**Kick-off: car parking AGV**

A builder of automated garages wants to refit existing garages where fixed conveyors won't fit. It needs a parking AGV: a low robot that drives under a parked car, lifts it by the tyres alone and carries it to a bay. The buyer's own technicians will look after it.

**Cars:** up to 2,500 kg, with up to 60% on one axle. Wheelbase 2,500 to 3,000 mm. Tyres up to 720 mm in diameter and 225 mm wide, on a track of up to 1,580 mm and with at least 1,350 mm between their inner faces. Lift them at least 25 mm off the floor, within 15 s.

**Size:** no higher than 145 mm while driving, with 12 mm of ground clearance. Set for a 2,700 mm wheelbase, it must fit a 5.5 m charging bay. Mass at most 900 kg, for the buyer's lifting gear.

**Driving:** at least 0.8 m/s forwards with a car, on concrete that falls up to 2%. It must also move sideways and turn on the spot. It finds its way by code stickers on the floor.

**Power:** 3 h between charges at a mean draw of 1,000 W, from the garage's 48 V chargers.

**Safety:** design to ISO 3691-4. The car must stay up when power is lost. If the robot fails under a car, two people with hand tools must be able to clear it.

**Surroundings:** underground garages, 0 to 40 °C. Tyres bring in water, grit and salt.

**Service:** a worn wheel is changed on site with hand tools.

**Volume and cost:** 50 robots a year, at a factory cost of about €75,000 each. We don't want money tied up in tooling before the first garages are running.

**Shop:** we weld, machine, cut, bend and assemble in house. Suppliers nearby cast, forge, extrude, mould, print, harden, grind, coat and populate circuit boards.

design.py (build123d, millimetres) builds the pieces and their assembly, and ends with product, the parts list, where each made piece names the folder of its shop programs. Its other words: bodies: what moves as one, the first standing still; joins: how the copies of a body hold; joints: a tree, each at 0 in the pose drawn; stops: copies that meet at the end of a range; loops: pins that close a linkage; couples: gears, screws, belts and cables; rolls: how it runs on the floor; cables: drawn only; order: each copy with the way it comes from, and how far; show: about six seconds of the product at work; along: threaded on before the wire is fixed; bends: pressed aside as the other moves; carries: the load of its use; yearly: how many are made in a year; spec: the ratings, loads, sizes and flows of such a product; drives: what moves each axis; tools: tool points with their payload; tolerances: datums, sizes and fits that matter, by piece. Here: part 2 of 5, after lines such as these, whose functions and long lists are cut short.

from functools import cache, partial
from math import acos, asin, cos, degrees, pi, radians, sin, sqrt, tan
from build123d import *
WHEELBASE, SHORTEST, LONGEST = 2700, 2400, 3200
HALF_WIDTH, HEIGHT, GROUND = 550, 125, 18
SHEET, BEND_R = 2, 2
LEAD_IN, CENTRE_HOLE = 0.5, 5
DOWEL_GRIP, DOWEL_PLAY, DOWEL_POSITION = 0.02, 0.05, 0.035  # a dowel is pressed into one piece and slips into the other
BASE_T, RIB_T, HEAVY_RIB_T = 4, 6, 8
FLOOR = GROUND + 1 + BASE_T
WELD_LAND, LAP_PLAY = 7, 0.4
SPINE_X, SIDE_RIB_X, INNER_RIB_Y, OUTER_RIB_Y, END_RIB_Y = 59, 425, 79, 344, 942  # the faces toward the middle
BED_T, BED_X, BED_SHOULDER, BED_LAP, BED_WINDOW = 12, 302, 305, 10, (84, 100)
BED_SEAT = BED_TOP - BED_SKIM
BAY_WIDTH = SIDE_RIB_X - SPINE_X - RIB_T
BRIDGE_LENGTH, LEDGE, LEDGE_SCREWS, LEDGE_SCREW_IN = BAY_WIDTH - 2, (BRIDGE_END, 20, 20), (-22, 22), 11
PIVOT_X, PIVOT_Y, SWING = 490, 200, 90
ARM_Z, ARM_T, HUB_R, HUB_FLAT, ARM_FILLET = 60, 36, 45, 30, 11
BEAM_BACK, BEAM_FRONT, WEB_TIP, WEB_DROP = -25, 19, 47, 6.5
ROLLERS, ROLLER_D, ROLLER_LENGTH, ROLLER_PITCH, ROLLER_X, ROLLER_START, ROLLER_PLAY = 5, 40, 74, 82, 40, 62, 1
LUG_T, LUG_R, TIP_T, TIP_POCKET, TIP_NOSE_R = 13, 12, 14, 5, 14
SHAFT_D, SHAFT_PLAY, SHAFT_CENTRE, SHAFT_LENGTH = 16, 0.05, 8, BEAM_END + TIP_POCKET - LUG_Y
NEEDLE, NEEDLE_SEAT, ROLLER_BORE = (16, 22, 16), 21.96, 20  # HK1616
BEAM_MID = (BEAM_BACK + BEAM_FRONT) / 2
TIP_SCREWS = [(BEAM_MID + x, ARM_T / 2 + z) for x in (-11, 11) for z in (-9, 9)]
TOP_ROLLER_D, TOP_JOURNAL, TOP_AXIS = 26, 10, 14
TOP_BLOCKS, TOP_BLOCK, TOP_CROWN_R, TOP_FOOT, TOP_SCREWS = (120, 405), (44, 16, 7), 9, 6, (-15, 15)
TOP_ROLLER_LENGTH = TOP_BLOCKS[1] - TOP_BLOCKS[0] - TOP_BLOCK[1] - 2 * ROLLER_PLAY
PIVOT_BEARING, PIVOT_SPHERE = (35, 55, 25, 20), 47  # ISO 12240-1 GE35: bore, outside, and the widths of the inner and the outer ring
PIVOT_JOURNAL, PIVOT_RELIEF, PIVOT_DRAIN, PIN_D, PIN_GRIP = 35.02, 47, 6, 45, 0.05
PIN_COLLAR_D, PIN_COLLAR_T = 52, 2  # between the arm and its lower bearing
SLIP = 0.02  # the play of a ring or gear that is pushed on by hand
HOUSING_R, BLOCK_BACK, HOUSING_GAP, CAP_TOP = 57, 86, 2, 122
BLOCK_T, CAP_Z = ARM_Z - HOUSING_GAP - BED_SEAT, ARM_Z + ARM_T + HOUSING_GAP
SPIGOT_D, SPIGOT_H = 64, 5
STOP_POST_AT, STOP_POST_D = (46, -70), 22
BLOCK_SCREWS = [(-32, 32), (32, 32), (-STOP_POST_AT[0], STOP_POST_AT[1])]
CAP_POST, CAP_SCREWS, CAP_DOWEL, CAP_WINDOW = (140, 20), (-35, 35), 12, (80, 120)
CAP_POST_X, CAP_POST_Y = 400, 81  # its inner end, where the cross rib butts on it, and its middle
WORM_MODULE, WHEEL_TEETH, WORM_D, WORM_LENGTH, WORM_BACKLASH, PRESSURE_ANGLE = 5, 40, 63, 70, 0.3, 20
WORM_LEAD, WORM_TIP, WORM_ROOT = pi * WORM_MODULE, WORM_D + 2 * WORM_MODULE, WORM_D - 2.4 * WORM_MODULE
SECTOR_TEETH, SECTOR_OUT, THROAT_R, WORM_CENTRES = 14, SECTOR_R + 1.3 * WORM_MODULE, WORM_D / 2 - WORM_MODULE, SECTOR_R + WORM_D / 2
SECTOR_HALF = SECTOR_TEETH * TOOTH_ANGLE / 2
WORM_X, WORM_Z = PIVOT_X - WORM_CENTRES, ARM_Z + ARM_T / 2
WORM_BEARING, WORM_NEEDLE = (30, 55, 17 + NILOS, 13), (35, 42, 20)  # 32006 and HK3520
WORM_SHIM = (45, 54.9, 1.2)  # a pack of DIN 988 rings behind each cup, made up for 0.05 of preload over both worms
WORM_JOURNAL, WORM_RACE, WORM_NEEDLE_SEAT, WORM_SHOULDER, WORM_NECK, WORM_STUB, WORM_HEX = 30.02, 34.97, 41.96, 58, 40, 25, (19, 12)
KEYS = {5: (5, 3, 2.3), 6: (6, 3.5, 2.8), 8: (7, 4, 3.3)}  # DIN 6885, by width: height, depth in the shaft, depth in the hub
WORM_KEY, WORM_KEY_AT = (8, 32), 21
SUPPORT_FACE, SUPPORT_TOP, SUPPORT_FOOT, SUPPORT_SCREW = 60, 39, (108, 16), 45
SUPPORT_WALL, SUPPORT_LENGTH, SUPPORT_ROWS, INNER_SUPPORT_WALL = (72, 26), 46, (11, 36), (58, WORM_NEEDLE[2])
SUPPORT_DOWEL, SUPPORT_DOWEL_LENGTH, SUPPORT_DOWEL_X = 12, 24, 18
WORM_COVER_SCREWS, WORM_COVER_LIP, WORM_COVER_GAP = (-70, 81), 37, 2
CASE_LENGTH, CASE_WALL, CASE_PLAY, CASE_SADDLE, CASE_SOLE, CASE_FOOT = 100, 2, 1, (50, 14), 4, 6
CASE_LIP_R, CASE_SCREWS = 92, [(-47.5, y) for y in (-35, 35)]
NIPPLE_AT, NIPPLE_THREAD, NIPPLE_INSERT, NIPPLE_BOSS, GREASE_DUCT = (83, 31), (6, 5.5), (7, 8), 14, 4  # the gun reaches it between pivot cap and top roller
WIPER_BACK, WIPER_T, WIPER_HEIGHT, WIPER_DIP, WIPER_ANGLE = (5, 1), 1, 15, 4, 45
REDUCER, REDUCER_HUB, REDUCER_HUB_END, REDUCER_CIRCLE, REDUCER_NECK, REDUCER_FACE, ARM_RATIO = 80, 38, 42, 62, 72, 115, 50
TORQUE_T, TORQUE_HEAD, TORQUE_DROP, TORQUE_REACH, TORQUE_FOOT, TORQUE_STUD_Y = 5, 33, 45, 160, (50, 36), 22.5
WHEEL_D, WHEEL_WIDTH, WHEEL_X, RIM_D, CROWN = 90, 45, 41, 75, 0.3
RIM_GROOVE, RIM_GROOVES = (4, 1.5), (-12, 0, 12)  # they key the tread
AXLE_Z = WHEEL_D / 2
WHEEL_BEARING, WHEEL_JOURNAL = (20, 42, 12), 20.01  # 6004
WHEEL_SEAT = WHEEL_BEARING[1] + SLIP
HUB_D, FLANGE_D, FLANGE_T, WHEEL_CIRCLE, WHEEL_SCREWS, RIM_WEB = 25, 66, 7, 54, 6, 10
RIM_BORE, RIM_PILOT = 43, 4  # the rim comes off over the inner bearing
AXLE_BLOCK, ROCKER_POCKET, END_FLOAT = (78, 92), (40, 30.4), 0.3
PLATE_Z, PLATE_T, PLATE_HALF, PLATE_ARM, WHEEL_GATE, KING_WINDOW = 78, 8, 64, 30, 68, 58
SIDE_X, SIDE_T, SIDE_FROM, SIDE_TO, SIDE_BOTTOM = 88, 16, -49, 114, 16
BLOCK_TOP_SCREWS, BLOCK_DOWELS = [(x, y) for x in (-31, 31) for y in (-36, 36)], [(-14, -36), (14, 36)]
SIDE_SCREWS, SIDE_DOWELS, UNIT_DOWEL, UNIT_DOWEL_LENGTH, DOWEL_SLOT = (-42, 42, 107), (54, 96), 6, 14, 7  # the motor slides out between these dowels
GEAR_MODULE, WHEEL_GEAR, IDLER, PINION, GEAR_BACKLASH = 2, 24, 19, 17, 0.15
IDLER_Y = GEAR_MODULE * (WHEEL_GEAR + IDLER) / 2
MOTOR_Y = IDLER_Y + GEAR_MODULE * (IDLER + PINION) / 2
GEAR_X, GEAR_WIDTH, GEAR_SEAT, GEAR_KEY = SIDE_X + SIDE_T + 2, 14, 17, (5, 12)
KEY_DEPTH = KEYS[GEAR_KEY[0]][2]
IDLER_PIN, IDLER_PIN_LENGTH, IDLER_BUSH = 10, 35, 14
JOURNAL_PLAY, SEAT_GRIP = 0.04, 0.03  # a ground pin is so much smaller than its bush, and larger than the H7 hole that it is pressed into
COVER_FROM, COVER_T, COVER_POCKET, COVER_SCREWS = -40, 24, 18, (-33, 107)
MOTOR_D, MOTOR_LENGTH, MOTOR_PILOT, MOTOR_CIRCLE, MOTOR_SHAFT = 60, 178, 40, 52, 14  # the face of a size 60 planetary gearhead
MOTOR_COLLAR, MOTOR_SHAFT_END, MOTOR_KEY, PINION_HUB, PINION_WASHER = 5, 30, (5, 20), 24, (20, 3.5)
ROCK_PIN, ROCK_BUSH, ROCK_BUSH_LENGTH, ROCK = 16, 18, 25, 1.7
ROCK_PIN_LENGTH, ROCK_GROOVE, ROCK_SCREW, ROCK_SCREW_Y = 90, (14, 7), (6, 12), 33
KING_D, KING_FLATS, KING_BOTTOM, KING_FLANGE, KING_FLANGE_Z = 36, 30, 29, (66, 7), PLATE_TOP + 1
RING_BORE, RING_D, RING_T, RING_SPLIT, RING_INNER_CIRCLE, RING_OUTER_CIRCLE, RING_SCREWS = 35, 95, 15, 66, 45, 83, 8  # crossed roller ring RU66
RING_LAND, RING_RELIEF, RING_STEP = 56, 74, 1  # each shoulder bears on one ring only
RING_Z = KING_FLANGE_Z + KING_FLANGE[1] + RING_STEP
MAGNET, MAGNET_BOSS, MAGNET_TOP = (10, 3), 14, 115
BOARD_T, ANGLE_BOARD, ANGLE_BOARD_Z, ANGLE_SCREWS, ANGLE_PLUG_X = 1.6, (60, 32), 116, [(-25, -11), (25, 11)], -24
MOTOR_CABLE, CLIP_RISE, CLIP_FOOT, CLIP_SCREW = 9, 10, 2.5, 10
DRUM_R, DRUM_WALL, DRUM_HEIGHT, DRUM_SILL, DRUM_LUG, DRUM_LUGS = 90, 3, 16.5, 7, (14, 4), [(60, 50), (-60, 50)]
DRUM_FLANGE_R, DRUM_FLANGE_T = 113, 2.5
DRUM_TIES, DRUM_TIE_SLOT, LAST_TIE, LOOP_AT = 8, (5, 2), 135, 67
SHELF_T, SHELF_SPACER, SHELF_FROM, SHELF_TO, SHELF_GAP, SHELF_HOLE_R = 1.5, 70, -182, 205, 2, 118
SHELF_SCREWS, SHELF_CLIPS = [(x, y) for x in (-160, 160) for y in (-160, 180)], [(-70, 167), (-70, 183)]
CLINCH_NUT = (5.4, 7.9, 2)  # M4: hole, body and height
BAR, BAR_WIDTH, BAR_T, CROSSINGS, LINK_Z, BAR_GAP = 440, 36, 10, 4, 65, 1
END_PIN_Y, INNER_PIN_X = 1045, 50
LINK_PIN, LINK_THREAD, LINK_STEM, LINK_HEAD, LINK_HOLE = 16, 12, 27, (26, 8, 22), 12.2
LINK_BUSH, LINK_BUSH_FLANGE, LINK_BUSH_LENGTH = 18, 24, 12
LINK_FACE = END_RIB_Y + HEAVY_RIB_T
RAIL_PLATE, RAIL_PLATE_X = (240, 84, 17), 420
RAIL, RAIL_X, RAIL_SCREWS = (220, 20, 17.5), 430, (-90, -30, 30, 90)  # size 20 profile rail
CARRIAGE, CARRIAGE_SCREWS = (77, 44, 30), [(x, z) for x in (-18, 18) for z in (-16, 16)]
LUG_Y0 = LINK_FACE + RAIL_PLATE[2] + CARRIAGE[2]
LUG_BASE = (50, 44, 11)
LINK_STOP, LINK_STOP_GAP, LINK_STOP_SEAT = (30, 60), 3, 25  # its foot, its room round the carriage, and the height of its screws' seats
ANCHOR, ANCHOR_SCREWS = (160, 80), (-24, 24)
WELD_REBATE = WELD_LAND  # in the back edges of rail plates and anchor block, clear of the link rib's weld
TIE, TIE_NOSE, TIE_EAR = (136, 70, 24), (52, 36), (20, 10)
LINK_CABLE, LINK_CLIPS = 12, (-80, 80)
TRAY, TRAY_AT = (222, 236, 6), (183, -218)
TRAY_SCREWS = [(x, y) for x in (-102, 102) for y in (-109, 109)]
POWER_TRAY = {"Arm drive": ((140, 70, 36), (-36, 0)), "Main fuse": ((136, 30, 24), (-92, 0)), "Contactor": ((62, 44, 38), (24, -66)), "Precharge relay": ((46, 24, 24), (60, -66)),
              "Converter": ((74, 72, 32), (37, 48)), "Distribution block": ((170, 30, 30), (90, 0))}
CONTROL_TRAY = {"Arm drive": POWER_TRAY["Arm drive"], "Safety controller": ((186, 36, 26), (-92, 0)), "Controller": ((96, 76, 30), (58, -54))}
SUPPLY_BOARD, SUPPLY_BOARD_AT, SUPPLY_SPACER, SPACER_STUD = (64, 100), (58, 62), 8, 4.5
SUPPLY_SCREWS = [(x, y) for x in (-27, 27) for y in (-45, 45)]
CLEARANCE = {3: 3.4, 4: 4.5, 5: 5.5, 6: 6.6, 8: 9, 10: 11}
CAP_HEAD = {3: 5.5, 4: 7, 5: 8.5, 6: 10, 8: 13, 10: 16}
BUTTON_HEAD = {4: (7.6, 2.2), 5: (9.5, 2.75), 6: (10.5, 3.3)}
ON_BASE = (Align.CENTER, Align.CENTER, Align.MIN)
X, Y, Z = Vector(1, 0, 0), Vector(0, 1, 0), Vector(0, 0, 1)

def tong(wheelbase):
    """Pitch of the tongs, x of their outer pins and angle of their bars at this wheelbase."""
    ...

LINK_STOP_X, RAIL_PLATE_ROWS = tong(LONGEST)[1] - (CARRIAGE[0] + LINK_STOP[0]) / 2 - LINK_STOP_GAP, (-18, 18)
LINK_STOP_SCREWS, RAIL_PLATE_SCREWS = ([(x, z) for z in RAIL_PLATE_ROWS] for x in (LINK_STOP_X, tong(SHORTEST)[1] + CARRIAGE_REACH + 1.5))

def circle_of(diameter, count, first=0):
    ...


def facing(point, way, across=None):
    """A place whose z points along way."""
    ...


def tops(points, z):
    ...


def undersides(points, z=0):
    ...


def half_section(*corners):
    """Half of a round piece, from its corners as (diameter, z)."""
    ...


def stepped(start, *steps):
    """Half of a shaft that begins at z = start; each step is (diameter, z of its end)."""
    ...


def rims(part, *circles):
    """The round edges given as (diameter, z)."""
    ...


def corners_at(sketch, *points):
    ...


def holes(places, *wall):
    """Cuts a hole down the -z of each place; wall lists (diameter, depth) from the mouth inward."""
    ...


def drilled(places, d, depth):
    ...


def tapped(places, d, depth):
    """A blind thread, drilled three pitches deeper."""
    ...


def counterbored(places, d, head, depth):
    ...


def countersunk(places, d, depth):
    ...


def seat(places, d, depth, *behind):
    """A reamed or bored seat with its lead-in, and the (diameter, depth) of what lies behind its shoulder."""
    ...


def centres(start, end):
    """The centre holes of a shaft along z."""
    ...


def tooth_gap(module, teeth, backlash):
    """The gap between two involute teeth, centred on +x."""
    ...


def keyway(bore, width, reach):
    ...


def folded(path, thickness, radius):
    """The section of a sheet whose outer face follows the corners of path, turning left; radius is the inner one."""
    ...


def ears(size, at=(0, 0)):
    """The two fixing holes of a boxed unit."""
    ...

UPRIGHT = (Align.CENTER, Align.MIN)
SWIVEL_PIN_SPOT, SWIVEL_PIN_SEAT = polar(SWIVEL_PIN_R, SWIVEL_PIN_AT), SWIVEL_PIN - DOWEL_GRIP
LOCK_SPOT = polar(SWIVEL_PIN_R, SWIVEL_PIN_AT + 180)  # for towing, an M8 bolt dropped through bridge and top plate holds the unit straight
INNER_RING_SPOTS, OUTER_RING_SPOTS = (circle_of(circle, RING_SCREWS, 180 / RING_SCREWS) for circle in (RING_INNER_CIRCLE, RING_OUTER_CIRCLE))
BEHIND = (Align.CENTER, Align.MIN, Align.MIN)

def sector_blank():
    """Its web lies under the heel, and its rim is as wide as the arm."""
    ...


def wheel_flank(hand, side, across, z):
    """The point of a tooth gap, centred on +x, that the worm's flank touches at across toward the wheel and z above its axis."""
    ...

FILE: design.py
@cache
def sector_gap(hand):
    """The gap that wraps round the worm, so that each tooth bears along a line."""
    with BuildPart() as gap:
        sections = []
        for z in ((ARM_T / 2 + 1) * k / 3 for k in range(-3, 4)):
            mouth, root = WORM_ROOT / 2, sqrt((WORM_TIP / 2) ** 2 - z**2)
            right, left = ([wheel_flank(hand, side, mouth + (root - mouth) * k / 5, z) for k in range(6)] for side in (1, -1))
            with BuildLine(mode=Mode.PRIVATE) as section:
                Spline(*right)
                ThreePointArc(right[-1], (right[-1] + left[-1]) / 2 - X * 0.38 * (right[-1] - left[-1]).length, left[-1])
                Spline(*left[::-1])
                Line(left[0], right[0])
            sections.append(Face(section.wire()))
        loft(sections)
    return gap.part


@cache
def make_sector(hand):
    """A segment of a throated worm wheel, of its worm's hand."""
    # The roots are round, for a ball mill in place of a worm hob
    blank, gap = sector_blank(), sector_gap(hand)
    with BuildPart() as sector:
        add(blank)
        with Locations((0, 0, ARM_T / 2)):
            Torus(WORM_CENTRES, THROAT_R, rotation=(0, 0, 180), mode=Mode.SUBTRACT)
        with PolarLocations(0, SECTOR_TEETH + 1, -SECTOR_HALF, 2 * SECTOR_HALF, endpoint=True):
            add(gap, mode=Mode.SUBTRACT)
    return sector.part


def tapering(half_width, reach, radius):
    """From a base on the y axis, two tangents run to a round nose whose centre is at x = reach."""
    slant = sqrt(reach**2 + half_width**2)
    angle = degrees(pi - asin(half_width / slant) - acos(radius / slant))
    with BuildSketch() as outline:
        with BuildLine():
            nose = CenterArc((reach, 0), radius, -angle, 2 * angle)
            Polyline(nose @ 1, (0, half_width), (0, -half_width), nose @ 0)
        make_face()
    return outline.sketch


@cache
def make_tip_plate():
    """Its nose stays well inside the rollers, clear of a wide tyre."""
    with BuildPart() as plate:
        with BuildSketch():
            with Locations((BEAM_MID, 0)):
                Rectangle(BEAM_FRONT - BEAM_BACK, ARM_T)
            add(Pos(BEAM_FRONT, 0) * tapering(ARM_T / 2, ROLLER_X - BEAM_FRONT, TIP_NOSE_R))
        extrude(amount=TIP_T)
        seat(undersides([(ROLLER_X, 0)]), SHAFT_D, TIP_POCKET)
        countersunk(tops([(ROLLER_X, 0)] + [(x, z - ARM_T / 2) for x, z in TIP_SCREWS], TIP_T), 6, TIP_T)
    return plate.part


@cache
def make_roller():
    with BuildPart() as roller:
        Cylinder(ROLLER_D / 2, ROLLER_LENGTH, align=ON_BASE)
        Hole(ROLLER_BORE / 2)
        seat([Pos(0, 0, ROLLER_LENGTH), *undersides([(0, 0)])], NEEDLE_SEAT, NEEDLE[2] + 1)
        chamfer(rims(roller, (ROLLER_D, 0), (ROLLER_D, ROLLER_LENGTH)), 1)
    return roller.part


@cache
def make_roller_shaft():
    with BuildPart() as shaft:
        Cylinder((SHAFT_D - SHAFT_PLAY) / 2, SHAFT_LENGTH, align=ON_BASE)
        chamfer(shaft.edges().filter_by(GeomType.CIRCLE), 1)
        tapped([Pos(0, 0, SHAFT_LENGTH)], 6, 13)
        holes(undersides([(0, 0)]), (SHAFT_CENTRE, 0), (0.2, SHAFT_CENTRE / 2 - 0.1))
    return shaft.part


TOP_JOURNAL_LENGTH = TOP_BLOCK[1]


@cache
def make_top_roller():
    journal, end = TOP_JOURNAL - SHAFT_PLAY, TOP_ROLLER_LENGTH + TOP_JOURNAL_LENGTH
    with BuildPart() as roller:
        revolve(stepped(-TOP_JOURNAL_LENGTH, (journal, 0), (TOP_ROLLER_D, TOP_ROLLER_LENGTH), (journal, end)))
        chamfer(rims(roller, (journal, -TOP_JOURNAL_LENGTH), (journal, end), (TOP_ROLLER_D, 0), (TOP_ROLLER_D, TOP_ROLLER_LENGTH)), 1)
    return roller.part


@cache
def make_top_roller_block():
    """Its crown and shoulders lie 4 mm under the roller."""
    (width, thick, edge), height = TOP_BLOCK, TOP_AXIS + TOP_CROWN_R
    with BuildPart() as block:
        with BuildSketch(Plane.XZ):
            Rectangle(width, edge, align=UPRIGHT)
            add(Location((0, edge), 90) * tapering(width / 2, TOP_AXIS - edge, TOP_CROWN_R))
        extrude(amount=thick / 2, both=True)
        counterbored(tops([(x, 0) for x in TOP_SCREWS], height), 5, height - TOP_FOOT, height)
        seat([facing((0, TOP_BLOCK[1] / 2, TOP_AXIS), Y)], TOP_JOURNAL + 2, TOP_BLOCK[1])
    return block.part


@cache
def make_pivot_pin():
    """It is pressed in from below, and the arm rests on its collar with the car's weight."""
    bore, start, end = PIVOT_JOURNAL, -PIN_COLLAR_T - PIVOT_BEARING[2], ARM_T + PIVOT_BEARING[2]
    with BuildPart() as pin:
        revolve(stepped(start, (bore, -PIN_COLLAR_T), (PIN_COLLAR_D, 0), (PIN_D + PIN_GRIP, ARM_T), (bore, end)))
        chamfer(rims(pin, (bore, start), (bore, end), (PIN_D + PIN_GRIP, ARM_T)), 1)
        centres(start, end)
    return pin.part


PIVOT_SEAT, PIVOT_SHOULDER = PIVOT_BEARING[1] + SLIP, (PIVOT_BEARING[2] + PIVOT_BEARING[3]) / 2 - HOUSING_GAP


@cache
def make_pivot_block():
    with BuildPart() as block:
        with BuildSketch() as plan:
            Circle(HOUSING_R)
            Rectangle(2 * HOUSING_R, BLOCK_BACK, align=(Align.CENTER, Align.MAX))
            fillet(plan.vertices().group_by(Axis.Y)[0], 3)
        extrude(amount=BLOCK_T)
        Cylinder((SPIGOT_D - 0.04) / 2, SPIGOT_H, align=(Align.CENTER, Align.CENTER, Align.MAX))
        seat([Pos(0, 0, BLOCK_T)], PIVOT_SEAT, PIVOT_SHOULDER + PIN_COLLAR_T, PIVOT_RELIEF, PIVOT_BEARING[2] + PIN_COLLAR_T - HOUSING_GAP + 1)
        counterbored(tops(BLOCK_SCREWS + [STOP_POST_AT], BLOCK_T), 8, 9, BLOCK_T)
        Hole(PIVOT_DRAIN / 2)
    return block.part


CAP_T = CAP_TOP - CAP_Z
CAP_SCREW_SPOTS = [(x, s * CAP_POST_Y) for s in (1, -1) for x in CAP_SCREWS]
STOP_POST_SPOTS = [(STOP_POST_AT[0], s * (PIVOT_Y + STOP_POST_AT[1])) for s in (1, -1)]


@cache
def make_pivot_cap():
    with BuildPart() as cap:
        with BuildSketch():
            SlotCenterToCenter(2 * PIVOT_Y, 2 * HOUSING_R, rotation=90)
            RectangleRounded(*CAP_WINDOW, 20, mode=Mode.SUBTRACT)
        extrude(amount=CAP_T)
        seat(undersides([(0, PIVOT_Y), (0, -PIVOT_Y)]), PIVOT_SEAT, PIVOT_SHOULDER + END_FLOAT, PIVOT_RELIEF, CAP_T)
        seat(undersides([(0, CAP_POST_Y), (0, -CAP_POST_Y)]), CAP_DOWEL + DOWEL_PLAY, CAP_T)
        counterbored(tops(CAP_SCREW_SPOTS, CAP_T), 10, 11, CAP_T)
        counterbored(tops(STOP_POST_SPOTS, CAP_T), 8, 9, CAP_T)
    return cap.part


STOP_POST_LENGTH = ARM_T + 2 * HOUSING_GAP


@cache
def make_stop_post():
    with BuildPart() as post:
        Cylinder(STOP_POST_D / 2, STOP_POST_LENGTH, align=ON_BASE)
        chamfer(post.edges().filter_by(GeomType.CIRCLE), LEAD_IN)
        Hole(CLEARANCE[8] / 2)
    return post.part


# Arm drive

WORM_GROOVE = WORM_LEAD / 2 + WORM_BACKLASH - (WORM_D - WORM_ROOT) * tan(radians(PRESSURE_ANGLE))  # its width at the root
STUB_SHOULDER, RACE_END, JOURNAL_END = REDUCER_HUB_END + END_FLOAT - PIVOT_Y, -SUPPORT_FACE - WORM_NEEDLE[2] - 4, WORM_SHOULDER + 18
WORM_END, WORM_KEY_Z, WORM_HEX_D = JOURNAL_END + WORM_HEX[1], WORM_KEY_AT - PIVOT_Y, WORM_HEX[0] + 2.5


def key_seat(d, key, z, toward):
    """A DIN 6885 seat in a shaft along z."""
    with BuildSketch(Plane(toward * (d / 2 - KEYS[key[0]][1]) + Z * z, Z, toward)) as slot:
        SlotOverall(key[1], key[0])
    return slot.sketch


@cache
def worm_blank(hand):
    """The stubs of the two worms butt inside the reducer, and the tapered bearings at their outer ends hold them together."""
    stub, stub_end, half = WORM_STUB - 0.03, -PIVOT_Y, WORM_LENGTH / 2
    with BuildPart() as blank:
        revolve(stepped(stub_end, (stub, STUB_SHOULDER), (WORM_BEARING[0], RACE_END), (WORM_RACE, -WORM_SHOULDER), (WORM_NECK, -half), (WORM_TIP, half),
                        (WORM_NECK, WORM_SHOULDER), (WORM_JOURNAL, JOURNAL_END), (WORM_HEX_D, WORM_END)))
        chamfer(rims(blank, (stub, stub_end), (WORM_RACE, RACE_END), (WORM_JOURNAL, JOURNAL_END), (WORM_HEX_D, WORM_END)), 1)
        chamfer(rims(blank, (WORM_TIP, -half), (WORM_TIP, half)), 4)
        centres(stub_end, WORM_END)
        if hand < 0:
            mirror(about=Plane.XY, mode=Mode.REPLACE)
    return blank.part


@cache
def make_worm(hand):
    """With deck and worm cover off, a 19 mm ratchet stands upright on its hexagon, clear of the arm, and winds the arms by hand."""
    flare = (WORM_TIP + 2 - WORM_ROOT) / 2 * tan(radians(PRESSURE_ANGLE))
    section = half_section((WORM_ROOT, -WORM_GROOVE / 2), (WORM_TIP + 2, -WORM_GROOVE / 2 - flare), (WORM_TIP + 2, WORM_GROOVE / 2 + flare), (WORM_ROOT, WORM_GROOVE / 2))
    turn = Solid.sweep(section.face(), Edge.make_helix(WORM_LEAD, WORM_LEAD, WORM_D / 2), is_frenet=True)
    with BuildPart() as worm:
        add(worm_blank(1))
        for k in range(-3, 4):
            add(Pos(0, 0, (k - 0.5) * WORM_LEAD) * turn, mode=Mode.SUBTRACT)
        extrude(key_seat(WORM_STUB, WORM_KEY, WORM_KEY_Z, -Y), amount=WORM_KEY[0], mode=Mode.SUBTRACT)
        with BuildSketch(Plane.XY.offset(JOURNAL_END)):
            Circle(WORM_HEX_D)
            RegularPolygon(WORM_HEX[0] / 2, 6, major_radius=False, mode=Mode.SUBTRACT)
        extrude(amount=WORM_HEX[1], mode=Mode.SUBTRACT)
        if hand < 0:
            mirror(about=Plane.XY, mode=Mode.REPLACE)
    return worm.part


SUPPORT_AXIS = WORM_Z - BED_SEAT
SUPPORT_HEIGHT = SUPPORT_AXIS + SUPPORT_TOP
WORM_CUP_SEAT = WORM_SHOULDER + WORM_BEARING[2] + WORM_SHIM[2] - SUPPORT_FACE


@cache
def make_worm_support():
    """The outer one, which takes the thrust. Its origin is under the face toward the worm."""
    width, foot = SUPPORT_FOOT
    with BuildPart() as support:
        Box(width, SUPPORT_LENGTH, foot, align=BEHIND)
        Box(*SUPPORT_WALL, SUPPORT_HEIGHT, align=BEHIND)
        seat([facing((0, 0, SUPPORT_AXIS), -Y)], WORM_BEARING[1] + SLIP, WORM_CUP_SEAT, WORM_SHIM[0], SUPPORT_WALL[1])
        drilled(tops([(s * SUPPORT_SCREW, y) for s in (-1, 1) for y in SUPPORT_ROWS], foot), CLEARANCE[10], foot)
        seat(tops([(s * SUPPORT_DOWEL_X, SUPPORT_ROWS[1]) for s in (-1, 1)], foot), SUPPORT_DOWEL + DOWEL_PLAY, foot)
        tapped([Pos(0, WORM_COVER_SCREWS[1] - SUPPORT_FACE, SUPPORT_HEIGHT)], 5, 8)
    return support.part


@cache
def make_inner_worm_support():
    """It carries the needle bearing; its origin is under the middle of its foot."""
    (width, foot), thick = SUPPORT_FOOT, INNER_SUPPORT_WALL[1]
    with BuildPart() as support:
        with BuildSketch(Plane.XZ) as profile:
            Rectangle(width, foot, align=UPRIGHT)
            Rectangle(INNER_SUPPORT_WALL[0], SUPPORT_HEIGHT, align=UPRIGHT)
            fillet(corners_at(profile, *[(s * INNER_SUPPORT_WALL[0] / 2, foot) for s in (-1, 1)]), 6.5)
        extrude(amount=thick / 2, both=True)
        seat([facing((0, thick / 2, SUPPORT_AXIS), Y)], WORM_NEEDLE_SEAT, thick)
        drilled(undersides([(s * SUPPORT_SCREW, 0) for s in (-1, 1)]), CLEARANCE[10], foot)
        seat(undersides([(s * SUPPORT_DOWEL_X, 0) for s in (-1, 1)]), SUPPORT_DOWEL + DOWEL_PLAY, foot)
        tapped([Pos(0, 0, SUPPORT_HEIGHT)], 5, 8)
    return support.part


CASE_R, CASE_TOP = WORM_TIP / 2 + CASE_PLAY + CASE_WALL, SUPPORT_TOP - 0.3
CASE_BACK, CASE_FRONT = BED_X + 1 - WORM_X, SIDE_RIB_X + RIB_T - WORM_X
CHANNEL_R, CHANNEL_HEIGHT = SECTOR_OUT + CASE_PLAY, ARM_T + 2 * CASE_PLAY
CASE_FEET, BACKWARD = [(0, y, -SUPPORT_AXIS) for _, y in CASE_SCREWS], (Align.MAX, Align.CENTER, Align.MIN)
NIPPLE_SEAT = facing((CASE_FRONT, *NIPPLE_AT), X)
WIPER_R = SECTOR_OUT - WIPER_DIP + WIPER_HEIGHT
WIPER_SEATS = [Location((WORM_CENTRES, 0, 0), (0, 0, s * WIPER_ANGLE)) * facing((-WIPER_R, 0, 0), X) for s in (-1, 1)]


@cache
def case_barrel():
    """The outside of both shells; the origin is on the worm's axis, at the mesh."""
    with BuildPart() as barrel:
        with BuildSketch(Plane.XZ):
            Circle(CASE_R)
            with Locations((0, CASE_TOP)):
                Rectangle(2 * CASE_R, CASE_R, align=UPRIGHT, mode=Mode.SUBTRACT)
        extrude(amount=CASE_LENGTH / 2, both=True)
        with Locations(*CASE_FEET):
            Box(*CASE_SADDLE, SUPPORT_AXIS, align=ON_BASE)
    return barrel.part


@cache
def worm_room():
    """The end walls close round the worm's necks, with a gap that the grease seals."""
    neck, end = WORM_NECK + CASE_PLAY, CASE_LENGTH / 2
    with BuildPart() as room:
        revolve(Rot(90, 0, 0) * stepped(-end, (neck, CASE_WALL - end), (2 * (CASE_R - CASE_WALL), end - CASE_WALL), (neck, end)), Axis.Y)
    return room.part


@cache
def make_worm_case(hand):
    """It holds grease round the mesh. The sector runs through its channel, past a wiper at each mouth, and a duct leads from the nipple to the thread."""
    barrel, room = case_barrel(), worm_room()
    roof, (nipple_y, duct_z) = CHANNEL_HEIGHT / 2 + CASE_WALL, NIPPLE_AT
    outlet, knee = Vector(WORM_D / 4, 0, duct_z), Vector(CASE_FRONT - NIPPLE_INSERT[1] - 3, nipple_y, duct_z)
    duct, duct_length = Plane(knee, z_dir=knee - outlet).location, (knee - outlet).length
    with BuildPart() as case:
        with Locations((WORM_CENTRES, 0)):
            Cylinder(CHANNEL_R + CASE_WALL, 2 * roof)
            Hole(CASE_LIP_R)
        with Locations(*[place * Pos(0, 0, -CASE_WALL) for place in WIPER_SEATS]):
            Box(WIPER_BACK[0] + 2 * CASE_WALL, 2 * roof, WIPER_HEIGHT, align=ON_BASE)
        add(barrel)
        with BuildSketch(Plane.XY.offset(roof - 1)):
            SlotCenterPoint(tuple((outlet + knee) / 2)[:2], tuple(knee)[:2], CASE_WALL)
        extrude(amount=duct_z - roof)
        with Locations(duct):
            Cylinder(GREASE_DUCT / 2 + CASE_WALL, duct_length, align=(Align.CENTER, Align.CENTER, Align.MAX))
        with Locations((CASE_FRONT, nipple_y, roof - 1)):
            Box(2 * NIPPLE_BOSS + 2, NIPPLE_BOSS, duct_z + NIPPLE_BOSS / 2 - roof + 1, align=ON_BASE)
        Box(CASE_FRONT, 2 * WORM_CENTRES, HEIGHT, align=(Align.MIN, Align.CENTER, Align.CENTER), mode=Mode.INTERSECT)
        with Locations(*CASE_FEET):
            Box(-CASE_BACK, CASE_SADDLE[1], CASE_SOLE, align=BACKWARD)
        add(room, mode=Mode.SUBTRACT)
        with Locations((WORM_CENTRES, 0)):
            Cylinder(CHANNEL_R, CHANNEL_HEIGHT, mode=Mode.SUBTRACT)
        with Locations(*WIPER_SEATS):
            Box(WIPER_BACK[0] + 0.2, CHANNEL_HEIGHT, WIPER_HEIGHT, align=ON_BASE, mode=Mode.SUBTRACT)
        drilled([NIPPLE_SEAT], *NIPPLE_INSERT)
        drilled([NIPPLE_SEAT], GREASE_DUCT + 1, NIPPLE_BOSS - 1)
        drilled([duct], GREASE_DUCT, duct_length)
        drilled(undersides(CASE_SCREWS, -SUPPORT_AXIS), CLEARANCE[5], CASE_SOLE)
        if hand < 0:
            mirror(about=Plane.XZ, mode=Mode.REPLACE)
    return case.part


@cache
def make_worm_case_back():
    """Its feet stand on the case's soles, and it closes the case on a bead of sealant."""
    barrel, room = case_barrel(), worm_room()
    with BuildPart() as back:
        add(barrel)
        with Locations(*CASE_FEET):
            Box(-CASE_BACK, CASE_SADDLE[1], CASE_SOLE + CASE_FOOT, align=BACKWARD)
        with Locations((0, 0, CASE_SOLE - SUPPORT_AXIS)):
            Box(-CASE_BACK, CASE_LENGTH, HEIGHT, align=BACKWARD, mode=Mode.INTERSECT)
        add(room, mode=Mode.SUBTRACT)
        drilled(undersides(CASE_SCREWS, CASE_SOLE - SUPPORT_AXIS), CLEARANCE[5], CASE_FOOT)
    return back.part


WORM_COVER_BACK = BED_X - 1 - SHEET - WORM_X
WORM_COVER_PATH = [(WORM_COVER_LIP, SUPPORT_TOP + SHEET), (WORM_COVER_BACK, SUPPORT_TOP + SHEET), (WORM_COVER_BACK, FLOOR + 5 - WORM_Z)]
WORM_COVER_Y = (INNER_RIB_Y + HEAVY_RIB_T + OUTER_RIB_Y) / 2
WORM_COVER_HALF = OUTER_RIB_Y - WORM_COVER_GAP - WORM_COVER_Y
WORM_COVER_HOLES = [s * (PIVOT_Y + y - WORM_COVER_Y) for y in WORM_COVER_SCREWS for s in (-1, 1)]  # it fits either worm


@cache
def make_worm_cover():
    """It roofs the worm, and from rib to rib it walls the pack or tray off from the open flank."""
    with BuildPart() as cover:
        extrude(Plane.XZ * folded(WORM_COVER_PATH, SHEET, BEND_R), amount=WORM_COVER_HALF, both=True)
        drilled(tops([(0, y) for y in WORM_COVER_HOLES], SUPPORT_TOP + SHEET), CLEARANCE[5], SHEET)
    return cover.part


REDUCER_SCREWS = circle_of(REDUCER_CIRCLE, 4, 45)
TORQUE_PATH = [(0, TORQUE_HEAD), (0, -TORQUE_DROP), (TORQUE_FOOT[1], -TORQUE_DROP)]
TORQUE_TIP, TORQUE_HEEL = (s * TORQUE_FOOT[0] / 2 - TORQUE_REACH for s in (-1, 1))
TORQUE_SLOT = (18, 13)


def torque_arm_side():
    """Its outline seen along the worm."""
    head = TORQUE_HEAD
    with BuildPart() as prism:
        with BuildSketch() as side:
            Polygon((head, -head), (head, head), (-head, head), (TORQUE_TIP, 20 - head), (TORQUE_TIP, -TORQUE_DROP), (TORQUE_HEEL, -TORQUE_DROP), (TORQUE_HEEL, -head), align=None)
            fillet(side.vertices().filter_by(lambda corner: corner.Y > -head or corner.X > 0), 10)
            Circle(REDUCER_HUB / 2 + 1, mode=Mode.SUBTRACT)
            with Locations(*REDUCER_SCREWS):
                Circle(CLEARANCE[8] / 2, mode=Mode.SUBTRACT)
        extrude(amount=-TORQUE_FOOT[1])
    return prism.part


@cache
def make_torque_arm():
    """The reducer hangs on the worms' stubs, and only this arm, between two buffers, keeps it from turning. Its origin is on the reducer's face."""
    side = torque_arm_side()
    with BuildPart() as arm:
        extrude(Plane.YZ * folded(TORQUE_PATH, TORQUE_T, TORQUE_T), amount=TORQUE_TIP, both=True)
        add(Plane.XZ * side, mode=Mode.INTERSECT)
        with BuildSketch(Plane.XY.offset(-TORQUE_DROP)):
            with Locations((-TORQUE_REACH, TORQUE_STUD_Y)):
                SlotOverall(*TORQUE_SLOT)
        extrude(amount=TORQUE_T, mode=Mode.SUBTRACT)
    return arm.part


# Drive unit

def at_wheels(points):
    return [(s * x, s * y) for s in (1, -1) for x, y in points]


SIDE_MID = SIDE_X + SIDE_T / 2
PLATE_SCREWS = BLOCK_TOP_SCREWS + at_wheels([(SIDE_MID, y) for y in SIDE_SCREWS])
PLATE_DOWELS = BLOCK_DOWELS + at_wheels([(SIDE_MID, y) for y in SIDE_DOWELS])
MOTOR_SCREWS = [(MOTOR_Y + y, z) for y, z in circle_of(MOTOR_CIRCLE, 4, 45)]
PLATE_DOWEL_SEAT = UNIT_DOWEL - DOWEL_GRIP
DRUM_SCREWS = at_wheels(DRUM_LUGS)


@cache
def make_axle_block():
    with BuildPart() as block:
        with BuildSketch(Plane.XY.offset(GROUND)):
            Rectangle(*AXLE_BLOCK)
            RectangleRounded(*ROCKER_POCKET, 7, mode=Mode.SUBTRACT)
        extrude(amount=PLATE_Z - GROUND)
        depth = WHEEL_BEARING[2] + END_FLOAT
        seat([facing((s * AXLE_BLOCK[0] / 2, 0, AXLE_Z), s * X) for s in (-1, 1)], WHEEL_SEAT, depth, WHEEL_BEARING[1] - 6, depth + 2)
        seat([facing((0, AXLE_BLOCK[1] / 2, AXLE_Z), Y)], ROCK_PIN, AXLE_BLOCK[1])
        (d, length), reach = ROCK_SCREW, AXLE_BLOCK[0] / 2
        plain = reach - ROCK_PIN / 2 - length
        holes([facing((reach, ROCK_SCREW_Y, AXLE_Z), X)], (CLEARANCE[d], 0), (CLEARANCE[d], plain), (d, plain), (d, reach))
        tapped(tops(BLOCK_TOP_SCREWS, PLATE_Z), 6, 14)
        seat(tops(BLOCK_DOWELS, PLATE_Z), UNIT_DOWEL + DOWEL_PLAY, 10)
    return block.part

@cache
def make_top_plate():
    """Its gates are open to the side: three screws free a side plate, which slides off with its wheel, gears and motor."""
    edge, root, gate = SIDE_X + SIDE_T, AXLE_BLOCK[0] / 2, WHEEL_GATE / 2
    side = [(edge, -PLATE_HALF), (edge, -gate), (root, -gate), (root, gate), (edge, gate), (edge, SIDE_TO), (PLATE_ARM, SIDE_TO), (PLATE_ARM, PLATE_HALF)]
    with BuildPart() as plate:
        with BuildSketch() as plan:
            Polygon(*side, *[(-x, -y) for x, y in side], align=None)
            fillet(plan.vertices(), 4)
            Circle(KING_WINDOW / 2, mode=Mode.SUBTRACT)
        extrude(amount=PLATE_T)
        countersunk(tops(PLATE_SCREWS, PLATE_T), 6, PLATE_T)
        seat(tops(PLATE_DOWELS, PLATE_T), PLATE_DOWEL_SEAT, PLATE_T)
        seat(tops([SWIVEL_PIN_SPOT], PLATE_T), SWIVEL_PIN_SEAT, PLATE_T)
        drilled(tops(DRUM_SCREWS, PLATE_T), 4, PLATE_T)
        drilled(tops([LOCK_SPOT], PLATE_T), CLEARANCE[8], PLATE_T)
    return plate.part


@cache
def make_side_plate():
    """Its z is the wheel's axis, pointing out toward the gears."""
    top = PLATE_Z - AXLE_Z
    with BuildPart() as plate:
        with BuildSketch() as plan:
            with Locations((SIDE_FROM, SIDE_BOTTOM - AXLE_Z)):
                Rectangle(SIDE_TO - SIDE_FROM, PLATE_Z - SIDE_BOTTOM, align=Align.MIN)
            fillet(plan.vertices().group_by(Axis.Y)[0], 10)
        extrude(amount=SIDE_T)
        seat(undersides([(0, 0)]), WHEEL_SEAT, WHEEL_BEARING[2], WHEEL_BEARING[1] - 6, SIDE_T)
        seat(undersides([(MOTOR_Y, 0)]), MOTOR_PILOT, SIDE_T)
        seat(undersides([(IDLER_Y, 0)]), IDLER_PIN, SIDE_T)
        countersunk(tops(MOTOR_SCREWS, SIDE_T), 5, SIDE_T)
        tapped(tops([(x, 0) for x in COVER_SCREWS], SIDE_T), 4, 10)
        tapped([facing((x, top, SIDE_T / 2), Y) for x in SIDE_SCREWS], 6, 14)
        with BuildSketch(Plane.XZ.offset(-top)):  # it slides in until the top plate's dowels meet the ends of these slots
            with Locations(*[(x, 0) for x in SIDE_DOWELS]):
                SlotCenterToCenter(SIDE_T, UNIT_DOWEL + DOWEL_PLAY, rotation=90)
        extrude(amount=DOWEL_SLOT, mode=Mode.SUBTRACT)
    return plate.part


IDLER_SEATS = [(IDLER_PIN + SEAT_GRIP, 0, SIDE_T - 1), (IDLER_PIN - JOURNAL_PLAY, SIDE_T - 1, IDLER_PIN_LENGTH)]


@cache
def make_idler_pin():
    with BuildPart() as pin:
        revolve(stepped(0, *[(d, end) for d, _, end in IDLER_SEATS]))
        chamfer(rims(pin, (IDLER_SEATS[0][0], 0), (IDLER_SEATS[1][0], IDLER_PIN_LENGTH)), 1)
    return pin.part


@cache
def make_rock_pin():
    """It is pushed in by hand, and a set screw in its groove keeps it."""
    d, end, (groove, width) = ROCK_PIN - JOURNAL_PLAY, ROCK_PIN_LENGTH / 2, ROCK_GROOVE
    with BuildPart() as pin:
        revolve(stepped(-end, (d, ROCK_SCREW_Y - width / 2), (groove, ROCK_SCREW_Y + width / 2), (d, end)))
        chamfer(rims(pin, (d, -end), (d, end)), 1)
    return pin.part


def tip_radius(teeth):
    return GEAR_MODULE * (teeth + 2) / 2


@cache
def make_gear_cover():
    with BuildPart() as cover:
        with BuildSketch():
            with Locations(((COVER_FROM + SIDE_TO) / 2, 0)):
                RectangleRounded(SIDE_TO - COVER_FROM, 2 * (AXLE_Z - SIDE_BOTTOM) + 2, 14)
        extrude(amount=COVER_T)
        with BuildSketch() as room:
            Circle(tip_radius(WHEEL_GEAR) + 1.5)
            with Locations((MOTOR_Y / 2, 0)):
                SlotCenterToCenter(MOTOR_Y, 2 * tip_radius(IDLER) + 4)
        extrude(amount=COVER_POCKET, mode=Mode.SUBTRACT)
        drilled(undersides([(0, 0)], COVER_POCKET), 28, 3.5)
        drilled(undersides([(IDLER_Y, 0)], COVER_POCKET), IDLER_PIN + 0.2, 4)
        drilled(undersides([(MOTOR_Y, 0)], COVER_POCKET), PINION_WASHER[0] + 2, 3)
        counterbored(tops([(x, 0) for x in COVER_SCREWS], COVER_T), 4, 7, COVER_T)
    return cover.part


CLIP_Z, CLIP_T, CLIP_GROOVE = GEAR_X + GEAR_WIDTH, 1, 16.2  # DIN 471 17 x 1
FLANGE_Z = WHEEL_X + WHEEL_WIDTH - FLANGE_T


@cache
def wheel_shaft_blank():
    bore, width = WHEEL_JOURNAL, WHEEL_BEARING[2]
    start, end, seat_d = AXLE_BLOCK[0] / 2 - width, CLIP_Z + 4, GEAR_SEAT - SLIP
    with BuildPart() as shaft:
        revolve(stepped(start, (bore, start + width), (HUB_D, FLANGE_Z - RIM_PILOT), (RIM_BORE - 0.04, FLANGE_Z), (FLANGE_D, FLANGE_Z + FLANGE_T), (HUB_D, SIDE_X), (bore, GEAR_X),
                        (seat_d, CLIP_Z), (CLIP_GROOVE, CLIP_Z + CLIP_T + 0.1), (seat_d, end)))
        chamfer(rims(shaft, (bore, start), (RIM_BORE - 0.04, FLANGE_Z - RIM_PILOT), (bore, GEAR_X), (seat_d, end), (FLANGE_D, FLANGE_Z), (FLANGE_D, FLANGE_Z + FLANGE_T)), LEAD_IN)
        centres(start, end)
    return shaft.part


@cache
def make_wheel_shaft():
    with BuildPart() as shaft:
        add(wheel_shaft_blank())
        drilled(tops(circle_of(WHEEL_CIRCLE, WHEEL_SCREWS), FLANGE_Z + FLANGE_T), 5, FLANGE_T)
        extrude(key_seat(GEAR_SEAT, GEAR_KEY, GEAR_X + GEAR_WIDTH / 2, X), amount=GEAR_KEY[0], mode=Mode.SUBTRACT)
    return shaft.part


def rim_grooves():
    width, depth = RIM_GROOVE
    with BuildSketch(Plane.XZ) as grooves:
        with Locations(*[(RIM_D / 2, z) for z in RIM_GROOVES]):
            Rectangle(2 * depth, width)
    return grooves.sketch


@cache
def wheel_rim_blank():
    half, web = WHEEL_WIDTH / 2, WHEEL_WIDTH / 2 - FLANGE_T
    with BuildPart() as rim:
        Cylinder(RIM_D / 2, WHEEL_WIDTH)
        revolve(rim_grooves(), mode=Mode.SUBTRACT)
        holes([Pos(0, 0, half)], (FLANGE_D + 1, 0), (FLANGE_D + 1, FLANGE_T), (RIM_BORE + 2 * LEAD_IN, FLANGE_T), (RIM_BORE, FLANGE_T + LEAD_IN), (RIM_BORE, WHEEL_WIDTH))
        drilled(undersides([(0, 0)], -half), RIM_D - 11, half + web - RIM_WEB)
    return rim.part


@cache
def make_wheel_rim():
    with BuildPart() as rim:
        add(wheel_rim_blank())
        drilled(tops(circle_of(WHEEL_CIRCLE, WHEEL_SCREWS), WHEEL_WIDTH / 2 - FLANGE_T), CLEARANCE[5], RIM_WEB)
    return rim.part


@cache
def make_tread():
    half, shoulder = WHEEL_WIDTH / 2, WHEEL_D / 2 - CROWN
    with BuildPart() as tread:
        with BuildSketch(Plane.XZ) as section:
            Polygon((RIM_D / 2, -half), (shoulder, -half), (WHEEL_D / 2, 0), (shoulder, half), (RIM_D / 2, half), align=None)
            fillet(corners_at(section, (shoulder, -half), (shoulder, half)), 1.5)
        revolve()
        revolve(rim_grooves())
    return tread.part


PINION_HUB_LENGTH = GEAR_X - SIDE_X - MOTOR_COLLAR


def gear_blank(teeth, bore, hub):
    with BuildPart() as blank:
        Cylinder(tip_radius(teeth), GEAR_WIDTH, align=ON_BASE)
        if hub:
            Cylinder(PINION_HUB / 2, hub, align=(Align.CENTER, Align.CENTER, Align.MAX))
        Hole(bore / 2)
        chamfer(rims(blank, (bore, -hub), (bore, GEAR_WIDTH)), LEAD_IN)
    return blank.part


@cache
def make_gear(teeth, bore, keyed, hub=0):
    blank = gear_blank(teeth, bore, hub)
    with BuildPart() as gear:
        add(blank)
        with BuildSketch():
            with PolarLocations(0, teeth, 180 / teeth):
                add(tooth_gap(GEAR_MODULE, teeth, GEAR_BACKLASH))
            if keyed:
                add(keyway(bore - 1, GEAR_KEY[0], KEY_DEPTH + 0.5))
        extrude(amount=GEAR_WIDTH, both=True, mode=Mode.SUBTRACT)
    return gear.part


def make_wheel_gear():
    return make_gear(WHEEL_GEAR, GEAR_SEAT, True)


def make_idler_gear():
    return make_gear(IDLER, IDLER_BUSH, False)


def make_pinion():
    return make_gear(PINION, MOTOR_SHAFT, True, PINION_HUB_LENGTH)


KING_TOP = RING_Z + RING_T - 2


@cache
def king_post_blank():
    with BuildPart() as post:
        revolve(stepped(KING_BOTTOM, (KING_D, KING_FLANGE_Z), (KING_FLANGE[0], RING_Z - RING_STEP), (RING_LAND, RING_Z), (RING_BORE - 0.03, KING_TOP), (MAGNET_BOSS, MAGNET_TOP)))
        chamfer(rims(post, (KING_D, KING_BOTTOM), (RING_BORE - 0.03, KING_TOP)), LEAD_IN)
        drilled([Pos(0, 0, MAGNET_TOP)], MAGNET[0] + 0.1, MAGNET[1])
    return post.part


@cache
def make_king_post():
    with BuildPart() as post:
        add(king_post_blank())
        with Locations(*[(0, s * KING_D / 2, KING_BOTTOM) for s in (-1, 1)]):
            Box(KING_D, KING_D - KING_FLATS, PLATE_Z + 2 - KING_BOTTOM, align=ON_BASE, mode=Mode.SUBTRACT)
        seat([facing((0, KING_FLATS / 2, AXLE_Z), Y)], ROCK_BUSH, KING_FLATS)
        drilled(tops(INNER_RING_SPOTS, RING_Z), CLEARANCE[4], RING_Z - KING_FLANGE_Z)
    return post.part


@cache
def make_cable_drum():
    """The motors' cables come up inside it, leave through its gates and are tied round it, on a flange that rocks and turns with them."""
    width, thick = DRUM_LUG
    with BuildPart() as drum:
        Cylinder(DRUM_R, DRUM_HEIGHT, align=ON_BASE)
        with Locations((0, 0, DRUM_SILL - DRUM_FLANGE_T)):
            Cylinder(DRUM_FLANGE_R, DRUM_FLANGE_T, align=ON_BASE)
        fillet(rims(drum, (2 * DRUM_FLANGE_R, DRUM_SILL)), 1.5)
        Hole(DRUM_R - DRUM_WALL)
        Box(2 * DRUM_FLANGE_R, WHEEL_GATE, DRUM_SILL - DRUM_FLANGE_T, align=ON_BASE, mode=Mode.SUBTRACT)  # an arch over each wheel
        with BuildSketch():
            for x, y in DRUM_SCREWS:
                SlotCenterPoint((2 * x, 2 * y), (x, y), width)
            Circle(DRUM_R, mode=Mode.INTERSECT)
        extrude(amount=thick)
        drilled(tops(DRUM_SCREWS, thick), CLEARANCE[4], thick)
        with Locations(*tops(at_wheels([(DRUM_R / 2, MOTOR_Y - 3)]), DRUM_SILL)):
            Box(DRUM_R, 2 * MOTOR_CABLE, DRUM_HEIGHT, align=ON_BASE, mode=Mode.SUBTRACT)
        with Locations((0, 0, DRUM_SILL - DRUM_FLANGE_T - DRUM_TIE_SLOT[1] / 2)), PolarLocations(DRUM_R, DRUM_TIES):
            Box(3 * DRUM_WALL, *DRUM_TIE_SLOT, mode=Mode.SUBTRACT)
        with PolarLocations(DRUM_FLANGE_R, DRUM_TIES):  # each tie passes under the flange and up through a notch
            Box(2 * DRUM_WALL, DRUM_TIE_SLOT[0], DRUM_HEIGHT, align=ON_BASE, mode=Mode.SUBTRACT)
    return drum.part


SHELF_PATH, SHELF_HALF = [(SHELF_TO, SHELF_GAP - SHELF_SPACER), (SHELF_TO, SHELF_T), (SHELF_FROM, SHELF_T)], BAY_WIDTH / 2 - SHELF_GAP
SHELF_NOTCH, SHELF_CORNER = (2 * LEDGE[1], LEDGE[0] + 2 * WELD_LAND), (WELD_LAND, WELD_LAND)


@cache
def make_cable_shelf():
    """The cables' loop rolls on it, above all that turns; its apron keeps the wheels' spray off the wheel drive."""
    with BuildPart() as shelf:
        extrude(Plane.YZ * folded(SHELF_PATH, SHELF_T, BEND_R), amount=SHELF_HALF, both=True)
        with BuildSketch():
            Circle(SHELF_HOLE_R)
            with Locations((-SHELF_HALF, 0), (SHELF_HALF, 0)):
                Rectangle(*SHELF_NOTCH)
                with Locations((0, SHELF_FROM)):
                    Rectangle(*SHELF_CORNER)
        extrude(amount=SHELF_T, mode=Mode.SUBTRACT)
        drilled(tops(SHELF_SCREWS, SHELF_T), CLEARANCE[5], SHELF_T)
        drilled(tops([(x + CLIP_SCREW, y) for x, y in SHELF_CLIPS], SHELF_T), CLINCH_NUT[0], SHELF_T)
    return shelf.part


@cache
def make_angle_board():
    with BuildPart() as board:
        with BuildSketch():
            RectangleRounded(*ANGLE_BOARD, 3)
        extrude(amount=BOARD_T)
        drilled(tops(ANGLE_SCREWS, BOARD_T), 3.2, BOARD_T)
    return board.part


# Link: upper bars and lugs are bushed, lower ones carry the pins

@cache
def make_bar(hole):
    with BuildPart() as bar:
        with BuildSketch():
            SlotCenterToCenter(BAR, BAR_WIDTH)
        extrude(amount=BAR_T)
        seat(tops([(x, 0) for x in (-BAR / 2, 0, BAR / 2)], BAR_T), hole, BAR_T)
        if hole == LINK_BUSH:
            drilled(tops([(x + CLIP_SCREW, 0) for x in LINK_CLIPS], BAR_T), 4, BAR_T)
    return bar.part


LUG_REACH = END_PIN_Y - LUG_Y0


@cache
def make_lug(level):
    """Its ear lies with the upper bars (1) or the lower ones (-1)."""
    width, height, thick = LUG_BASE
    low = level * (BAR_GAP + BAR_T) / 2 - BAR_T / 2
    with BuildPart() as lug:
        Box(width, thick, height, align=(Align.CENTER, Align.MIN, Align.CENTER))
        with BuildSketch(Plane.XY.offset(low)):
            with BuildLine():
                nose = CenterArc((0, LUG_REACH), BAR_WIDTH / 2, 10, 160)
                Polyline(nose @ 1, (-width / 2, thick), (width / 2, thick), nose @ 0)
            make_face()
        extrude(amount=BAR_T)
        seat([Pos(0, LUG_REACH, low + BAR_T)], LINK_BUSH if level > 0 else LINK_HOLE, BAR_T)
        drilled([facing((x, 0, z), -Y) for x, z in CARRIAGE_SCREWS], CLEARANCE[5], thick)
    return lug.part


PIN_SHANK = LINK_BUSH_LENGTH + 0.3


@cache
def link_pin_blank(shank):
    head, high, _ = LINK_HEAD
    with BuildPart() as pin:
        revolve(stepped(-LINK_STEM, (LINK_THREAD, 0), (LINK_PIN - 0.04, shank), (head, shank + high)))
        chamfer(rims(pin, (LINK_THREAD, -LINK_STEM), (head, shank + high)), 1.2)
    return pin.part


@cache
def make_link_pin(shank):
    head, high, flats = LINK_HEAD
    with BuildPart() as pin:
        add(link_pin_blank(shank))
        with Locations(*[(0, s * head / 2, shank + 2) for s in (-1, 1)]):
            Box(head, head - flats, high, align=ON_BASE, mode=Mode.SUBTRACT)
    return pin.part


@cache
def make_rail_plate():
    with BuildPart() as plate:
        Box(*RAIL_PLATE, align=ON_BASE)
        with GridLocations(0, RAIL_PLATE[1], 1, 2):
            Box(RAIL_PLATE[0], 2 * WELD_REBATE, 2 * WELD_REBATE, mode=Mode.SUBTRACT)
        drilled(tops([(x - RAIL_PLATE_X, z) for x, z in LINK_STOP_SCREWS + RAIL_PLATE_SCREWS], RAIL_PLATE[2]), CLEARANCE[8], RAIL_PLATE[2])
        drilled(tops([(RAIL_X - RAIL_PLATE_X + x, 0) for x in RAIL_SCREWS], RAIL_PLATE[2]), 5, RAIL_PLATE[2])
    return plate.part


LINK_STOP_NOSE_Z, LINK_STOP_ARCH = CARRIAGE[2] + LINK_STOP_GAP, (RAIL[1] + 2, RAIL[2] + 1.5)


@cache
def make_link_stop_block():
    """It straddles the rail, and its nose reaches over the carriage's plastic end cap to the steel lug."""
    height, reach = CARRIAGE[2] + LUG_BASE[2], (LINK_STOP[0] + CARRIAGE[0] - LUG_BASE[0]) / 2 + LINK_STOP_GAP
    with BuildPart() as block:
        Box(*LINK_STOP, height, align=ON_BASE)
        with Locations((0, 0, LINK_STOP_NOSE_Z)):
            Box(reach, LINK_STOP[1], height - LINK_STOP_NOSE_Z, align=(Align.MIN, Align.CENTER, Align.MIN))
        Box(LINK_STOP[0], *LINK_STOP_ARCH, align=ON_BASE, mode=Mode.SUBTRACT)
        counterbored(tops([(0, z) for z in RAIL_PLATE_ROWS], height), 8, height - LINK_STOP_SEAT, height)
    return block.part


ANCHOR_T = LUG_Y0 - LINK_FACE


@cache
def make_anchor_block():
    with BuildPart() as block:
        Box(*ANCHOR, ANCHOR_T, align=ON_BASE)
        with GridLocations(0, ANCHOR[1], 1, 2):
            Box(ANCHOR[0], 2 * WELD_REBATE, 2 * WELD_REBATE, mode=Mode.SUBTRACT)
        counterbored(tops([(0, z) for z in ANCHOR_SCREWS], ANCHOR_T), 8, ANCHOR_T - RAIL_PLATE[2], ANCHOR_T)
        tapped(tops([(s * INNER_PIN_X + x, z) for s in (-1, 1) for x, z in CARRIAGE_SCREWS], ANCHOR_T), 5, 12)
    return block.part


@cache
def make_link_tie():
    """At the shortest wheelbase the heads of the next pins meet its four ears."""
    pitch = tong(SHORTEST)[0]
    with BuildPart() as tie:
        with BuildSketch():
            RectangleRounded(*TIE[:2], 12)
        extrude(amount=TIE[2])
        with BuildSketch() as plan:
            RectangleRounded(*TIE[:2], 12)
            with Locations((-INNER_PIN_X, 0), (INNER_PIN_X, 0)):
                RectangleRounded(TIE_EAR[0], 2 * pitch - LINK_HEAD[0] + 3, 2)
            fillet(corners_at(plan, *[(s * INNER_PIN_X + t * TIE_EAR[0] / 2, u * TIE[1] / 2) for s in (-1, 1) for t in (-1, 1) for u in (-1, 1)]), 5.5)
            with GridLocations(2 * INNER_PIN_X, 2 * pitch, 2, 2):
                Circle(LINK_HEAD[0] / 2 + 0.02, mode=Mode.SUBTRACT)
        extrude(amount=TIE_EAR[1])
        Box(TIE_NOSE[0], TIE[1], TIE_NOSE[1], align=(Align.CENTER, Align.CENTER, Align.MAX))
        seat(tops([(s * INNER_PIN_X, 0) for s in (-1, 1)], TIE[2]), LINK_PIN + 0.1, TIE[2])
    return tie.part


# Trays and boards

def tray_ears(size, at):
    return [(at[0], at[1] + along) for along, _ in ears(size)]


def tray(units, spacers):
    with BuildPart() as plate:
        with BuildSketch():
            RectangleRounded(*TRAY[:2], 6)
        extrude(amount=TRAY[2])
        drilled(tops(TRAY_SCREWS, TRAY[2]), CLEARANCE[4], TRAY[2])
        drilled(tops([p for unit in units.values() for p in tray_ears(*unit)], TRAY[2]), 5, TRAY[2])
        if spacers:
            drilled(tops(spacers, TRAY[2]), 3, TRAY[2])
    return plate.part


SPACER_SPOTS = [(SUPPLY_BOARD_AT[0] + x, SUPPLY_BOARD_AT[1] + y) for x, y in SUPPLY_SCREWS]


@cache
def make_power_tray():
    return tray(POWER_TRAY, [])


@cache
def make_control_tray():
    return tray(CONTROL_TRAY, SPACER_SPOTS)


@cache
def make_supply_board():
    with BuildPart() as board:
        with BuildSketch():
            RectangleRounded(*SUPPLY_BOARD, 3)
        extrude(amount=BOARD_T)
        drilled(tops(SUPPLY_SCREWS, BOARD_T), 3.2, BOARD_T)
    return board.part


# Standard parts and bought units

def hex_socket(across, z, depth):
    with BuildSketch(Plane.XY.offset(z - depth)) as socket:
        RegularPolygon(across / 2, 6, major_radius=False)
    return socket.sketch


@cache
def make_screw(kind, d, length):
    with BuildPart() as screw:
        if kind in ("ISO4762", "DIN7984"):
            top = d if kind == "ISO4762" else 0.6 * d
            revolve(stepped(-length, (d, 0), (CAP_HEAD[d], top)))
        elif kind == "ISO4026":
            top = 0
            revolve(half_section((0, -length), (0.8 * d, -length), (d, 0.1 * d - length), (d, 0), (0, 0)))
        elif kind == "ISO7380":
            head, top = BUTTON_HEAD[d]
            revolve(half_section((0, -length), (d, -length), (d, 0), (head, 0), (head, 0.4), (0.8 * head, 0.6 * top), (0.45 * head, top), (0, top)))
        else:
            top = 0
            revolve(half_section((0, -length), (d, -length), (d, -0.62 * d), (2.24 * d, 0), (0, 0)))
        extrude(hex_socket(0.6 * d, top, 0.4 * d), amount=d, mode=Mode.SUBTRACT)
    return screw.part


@cache
def make_dowel(d, length):
    with BuildPart() as dowel:
        Cylinder(d / 2, length, align=ON_BASE)
        chamfer(dowel.edges().filter_by(GeomType.CIRCLE), d / 10)
    return dowel.part


@cache
def make_nut(bore, across, height):
    with BuildPart() as nut:
        with BuildSketch():
            RegularPolygon(across / 2, 6, major_radius=False)
            Circle(bore / 2, mode=Mode.SUBTRACT)
        extrude(amount=height)
    return nut.part


@cache
def make_ring(bore, outside, width, edge=0):
    with BuildPart() as ring:
        Cylinder(outside / 2, width, align=ON_BASE)
        Hole(bore / 2)
        if edge:
            chamfer(ring.edges().filter_by(GeomType.CIRCLE), edge)
    return ring.part


@cache
def make_taper_ring(sizes, cup):
    """A tapered roller bearing's cone with its rollers and sealing ring, or its cup; the ring's back face is z = 0."""
    bore, outside, width, cup_width = sizes
    large, small, face = outside - 4, outside - 11, width - cup_width
    with BuildPart() as ring:
        if cup:
            revolve(half_section((large + 0.04, face), (outside, face), (outside, width - 0.6), (outside - 1.2, width), (small + 0.04, width)))
        else:
            seal = [(bore + 1.2, 0), (outside - 9, 0), (outside - 1.5, face - 1.2), (outside - 1.5, face - 0.1), (large, face - 0.1)]
            revolve(half_section(*seal, (large, face), (small + (large - small) / cup_width, width - 1), (bore + 8, width - 0.2), (bore, width - 0.2), (bore, 0.6)))
    return ring.part


@cache
def make_spherical_ring(outer):
    """A ring of a spherical plain bearing, which follows the pin as the frame bends; a face of the inner ring is z = 0."""
    bore, outside, width, outer_width = PIVOT_BEARING
    with BuildPart() as ring:
        with BuildSketch(Plane.XZ):
            with Locations((bore / 2, width / 2)):
                Rectangle((outside - bore) / 2, outer_width if outer else width, align=(Align.MIN, Align.CENTER))
            with Locations((0, width / 2)):
                Circle(PIVOT_SPHERE / 2 + 0.02 * outer, mode=Mode.SUBTRACT if outer else Mode.INTERSECT)
        revolve()
        chamfer(rims(ring, (bore, 0), (bore, width), (outside, (width - outer_width) / 2), (outside, (width + outer_width) / 2)), 0.6)
    return ring.part


@cache
def make_nipple_insert():
    outside, length = NIPPLE_INSERT
    with BuildPart() as insert:
        Cylinder(outside / 2, length, align=(Align.CENTER, Align.CENTER, Align.MAX))
        Hole(NIPPLE_THREAD[0] / 2)
    return insert.part


@cache
def make_grease_nipple():
    d, length = NIPPLE_THREAD
    with BuildPart() as nipple:
        revolve(half_section((2, -length), (d, -length), (d, 3), (4, 4), (4, 5.5), (6.5, 7), (6.5, 7.5), (4, 9.5), (2, 9.5)))
        extrude(hex_socket(7, 0, 0), amount=3)
    return nipple.part


@cache
def make_tooth_wiper():
    """Its lip points along z. It strips grease from the sector's teeth as they leave the case, and water and grit as they enter."""
    with BuildPart() as wiper:
        Box(WIPER_BACK[0], ARM_T, WIPER_BACK[1], align=ON_BASE)
        Box(WIPER_T, ARM_T, WIPER_HEIGHT, align=ON_BASE)
    return wiper.part


@cache
def make_key(width, length):
    with BuildPart() as key:
        with BuildSketch():
            SlotOverall(length, width)
        extrude(amount=KEYS[width][0])
    return key.part
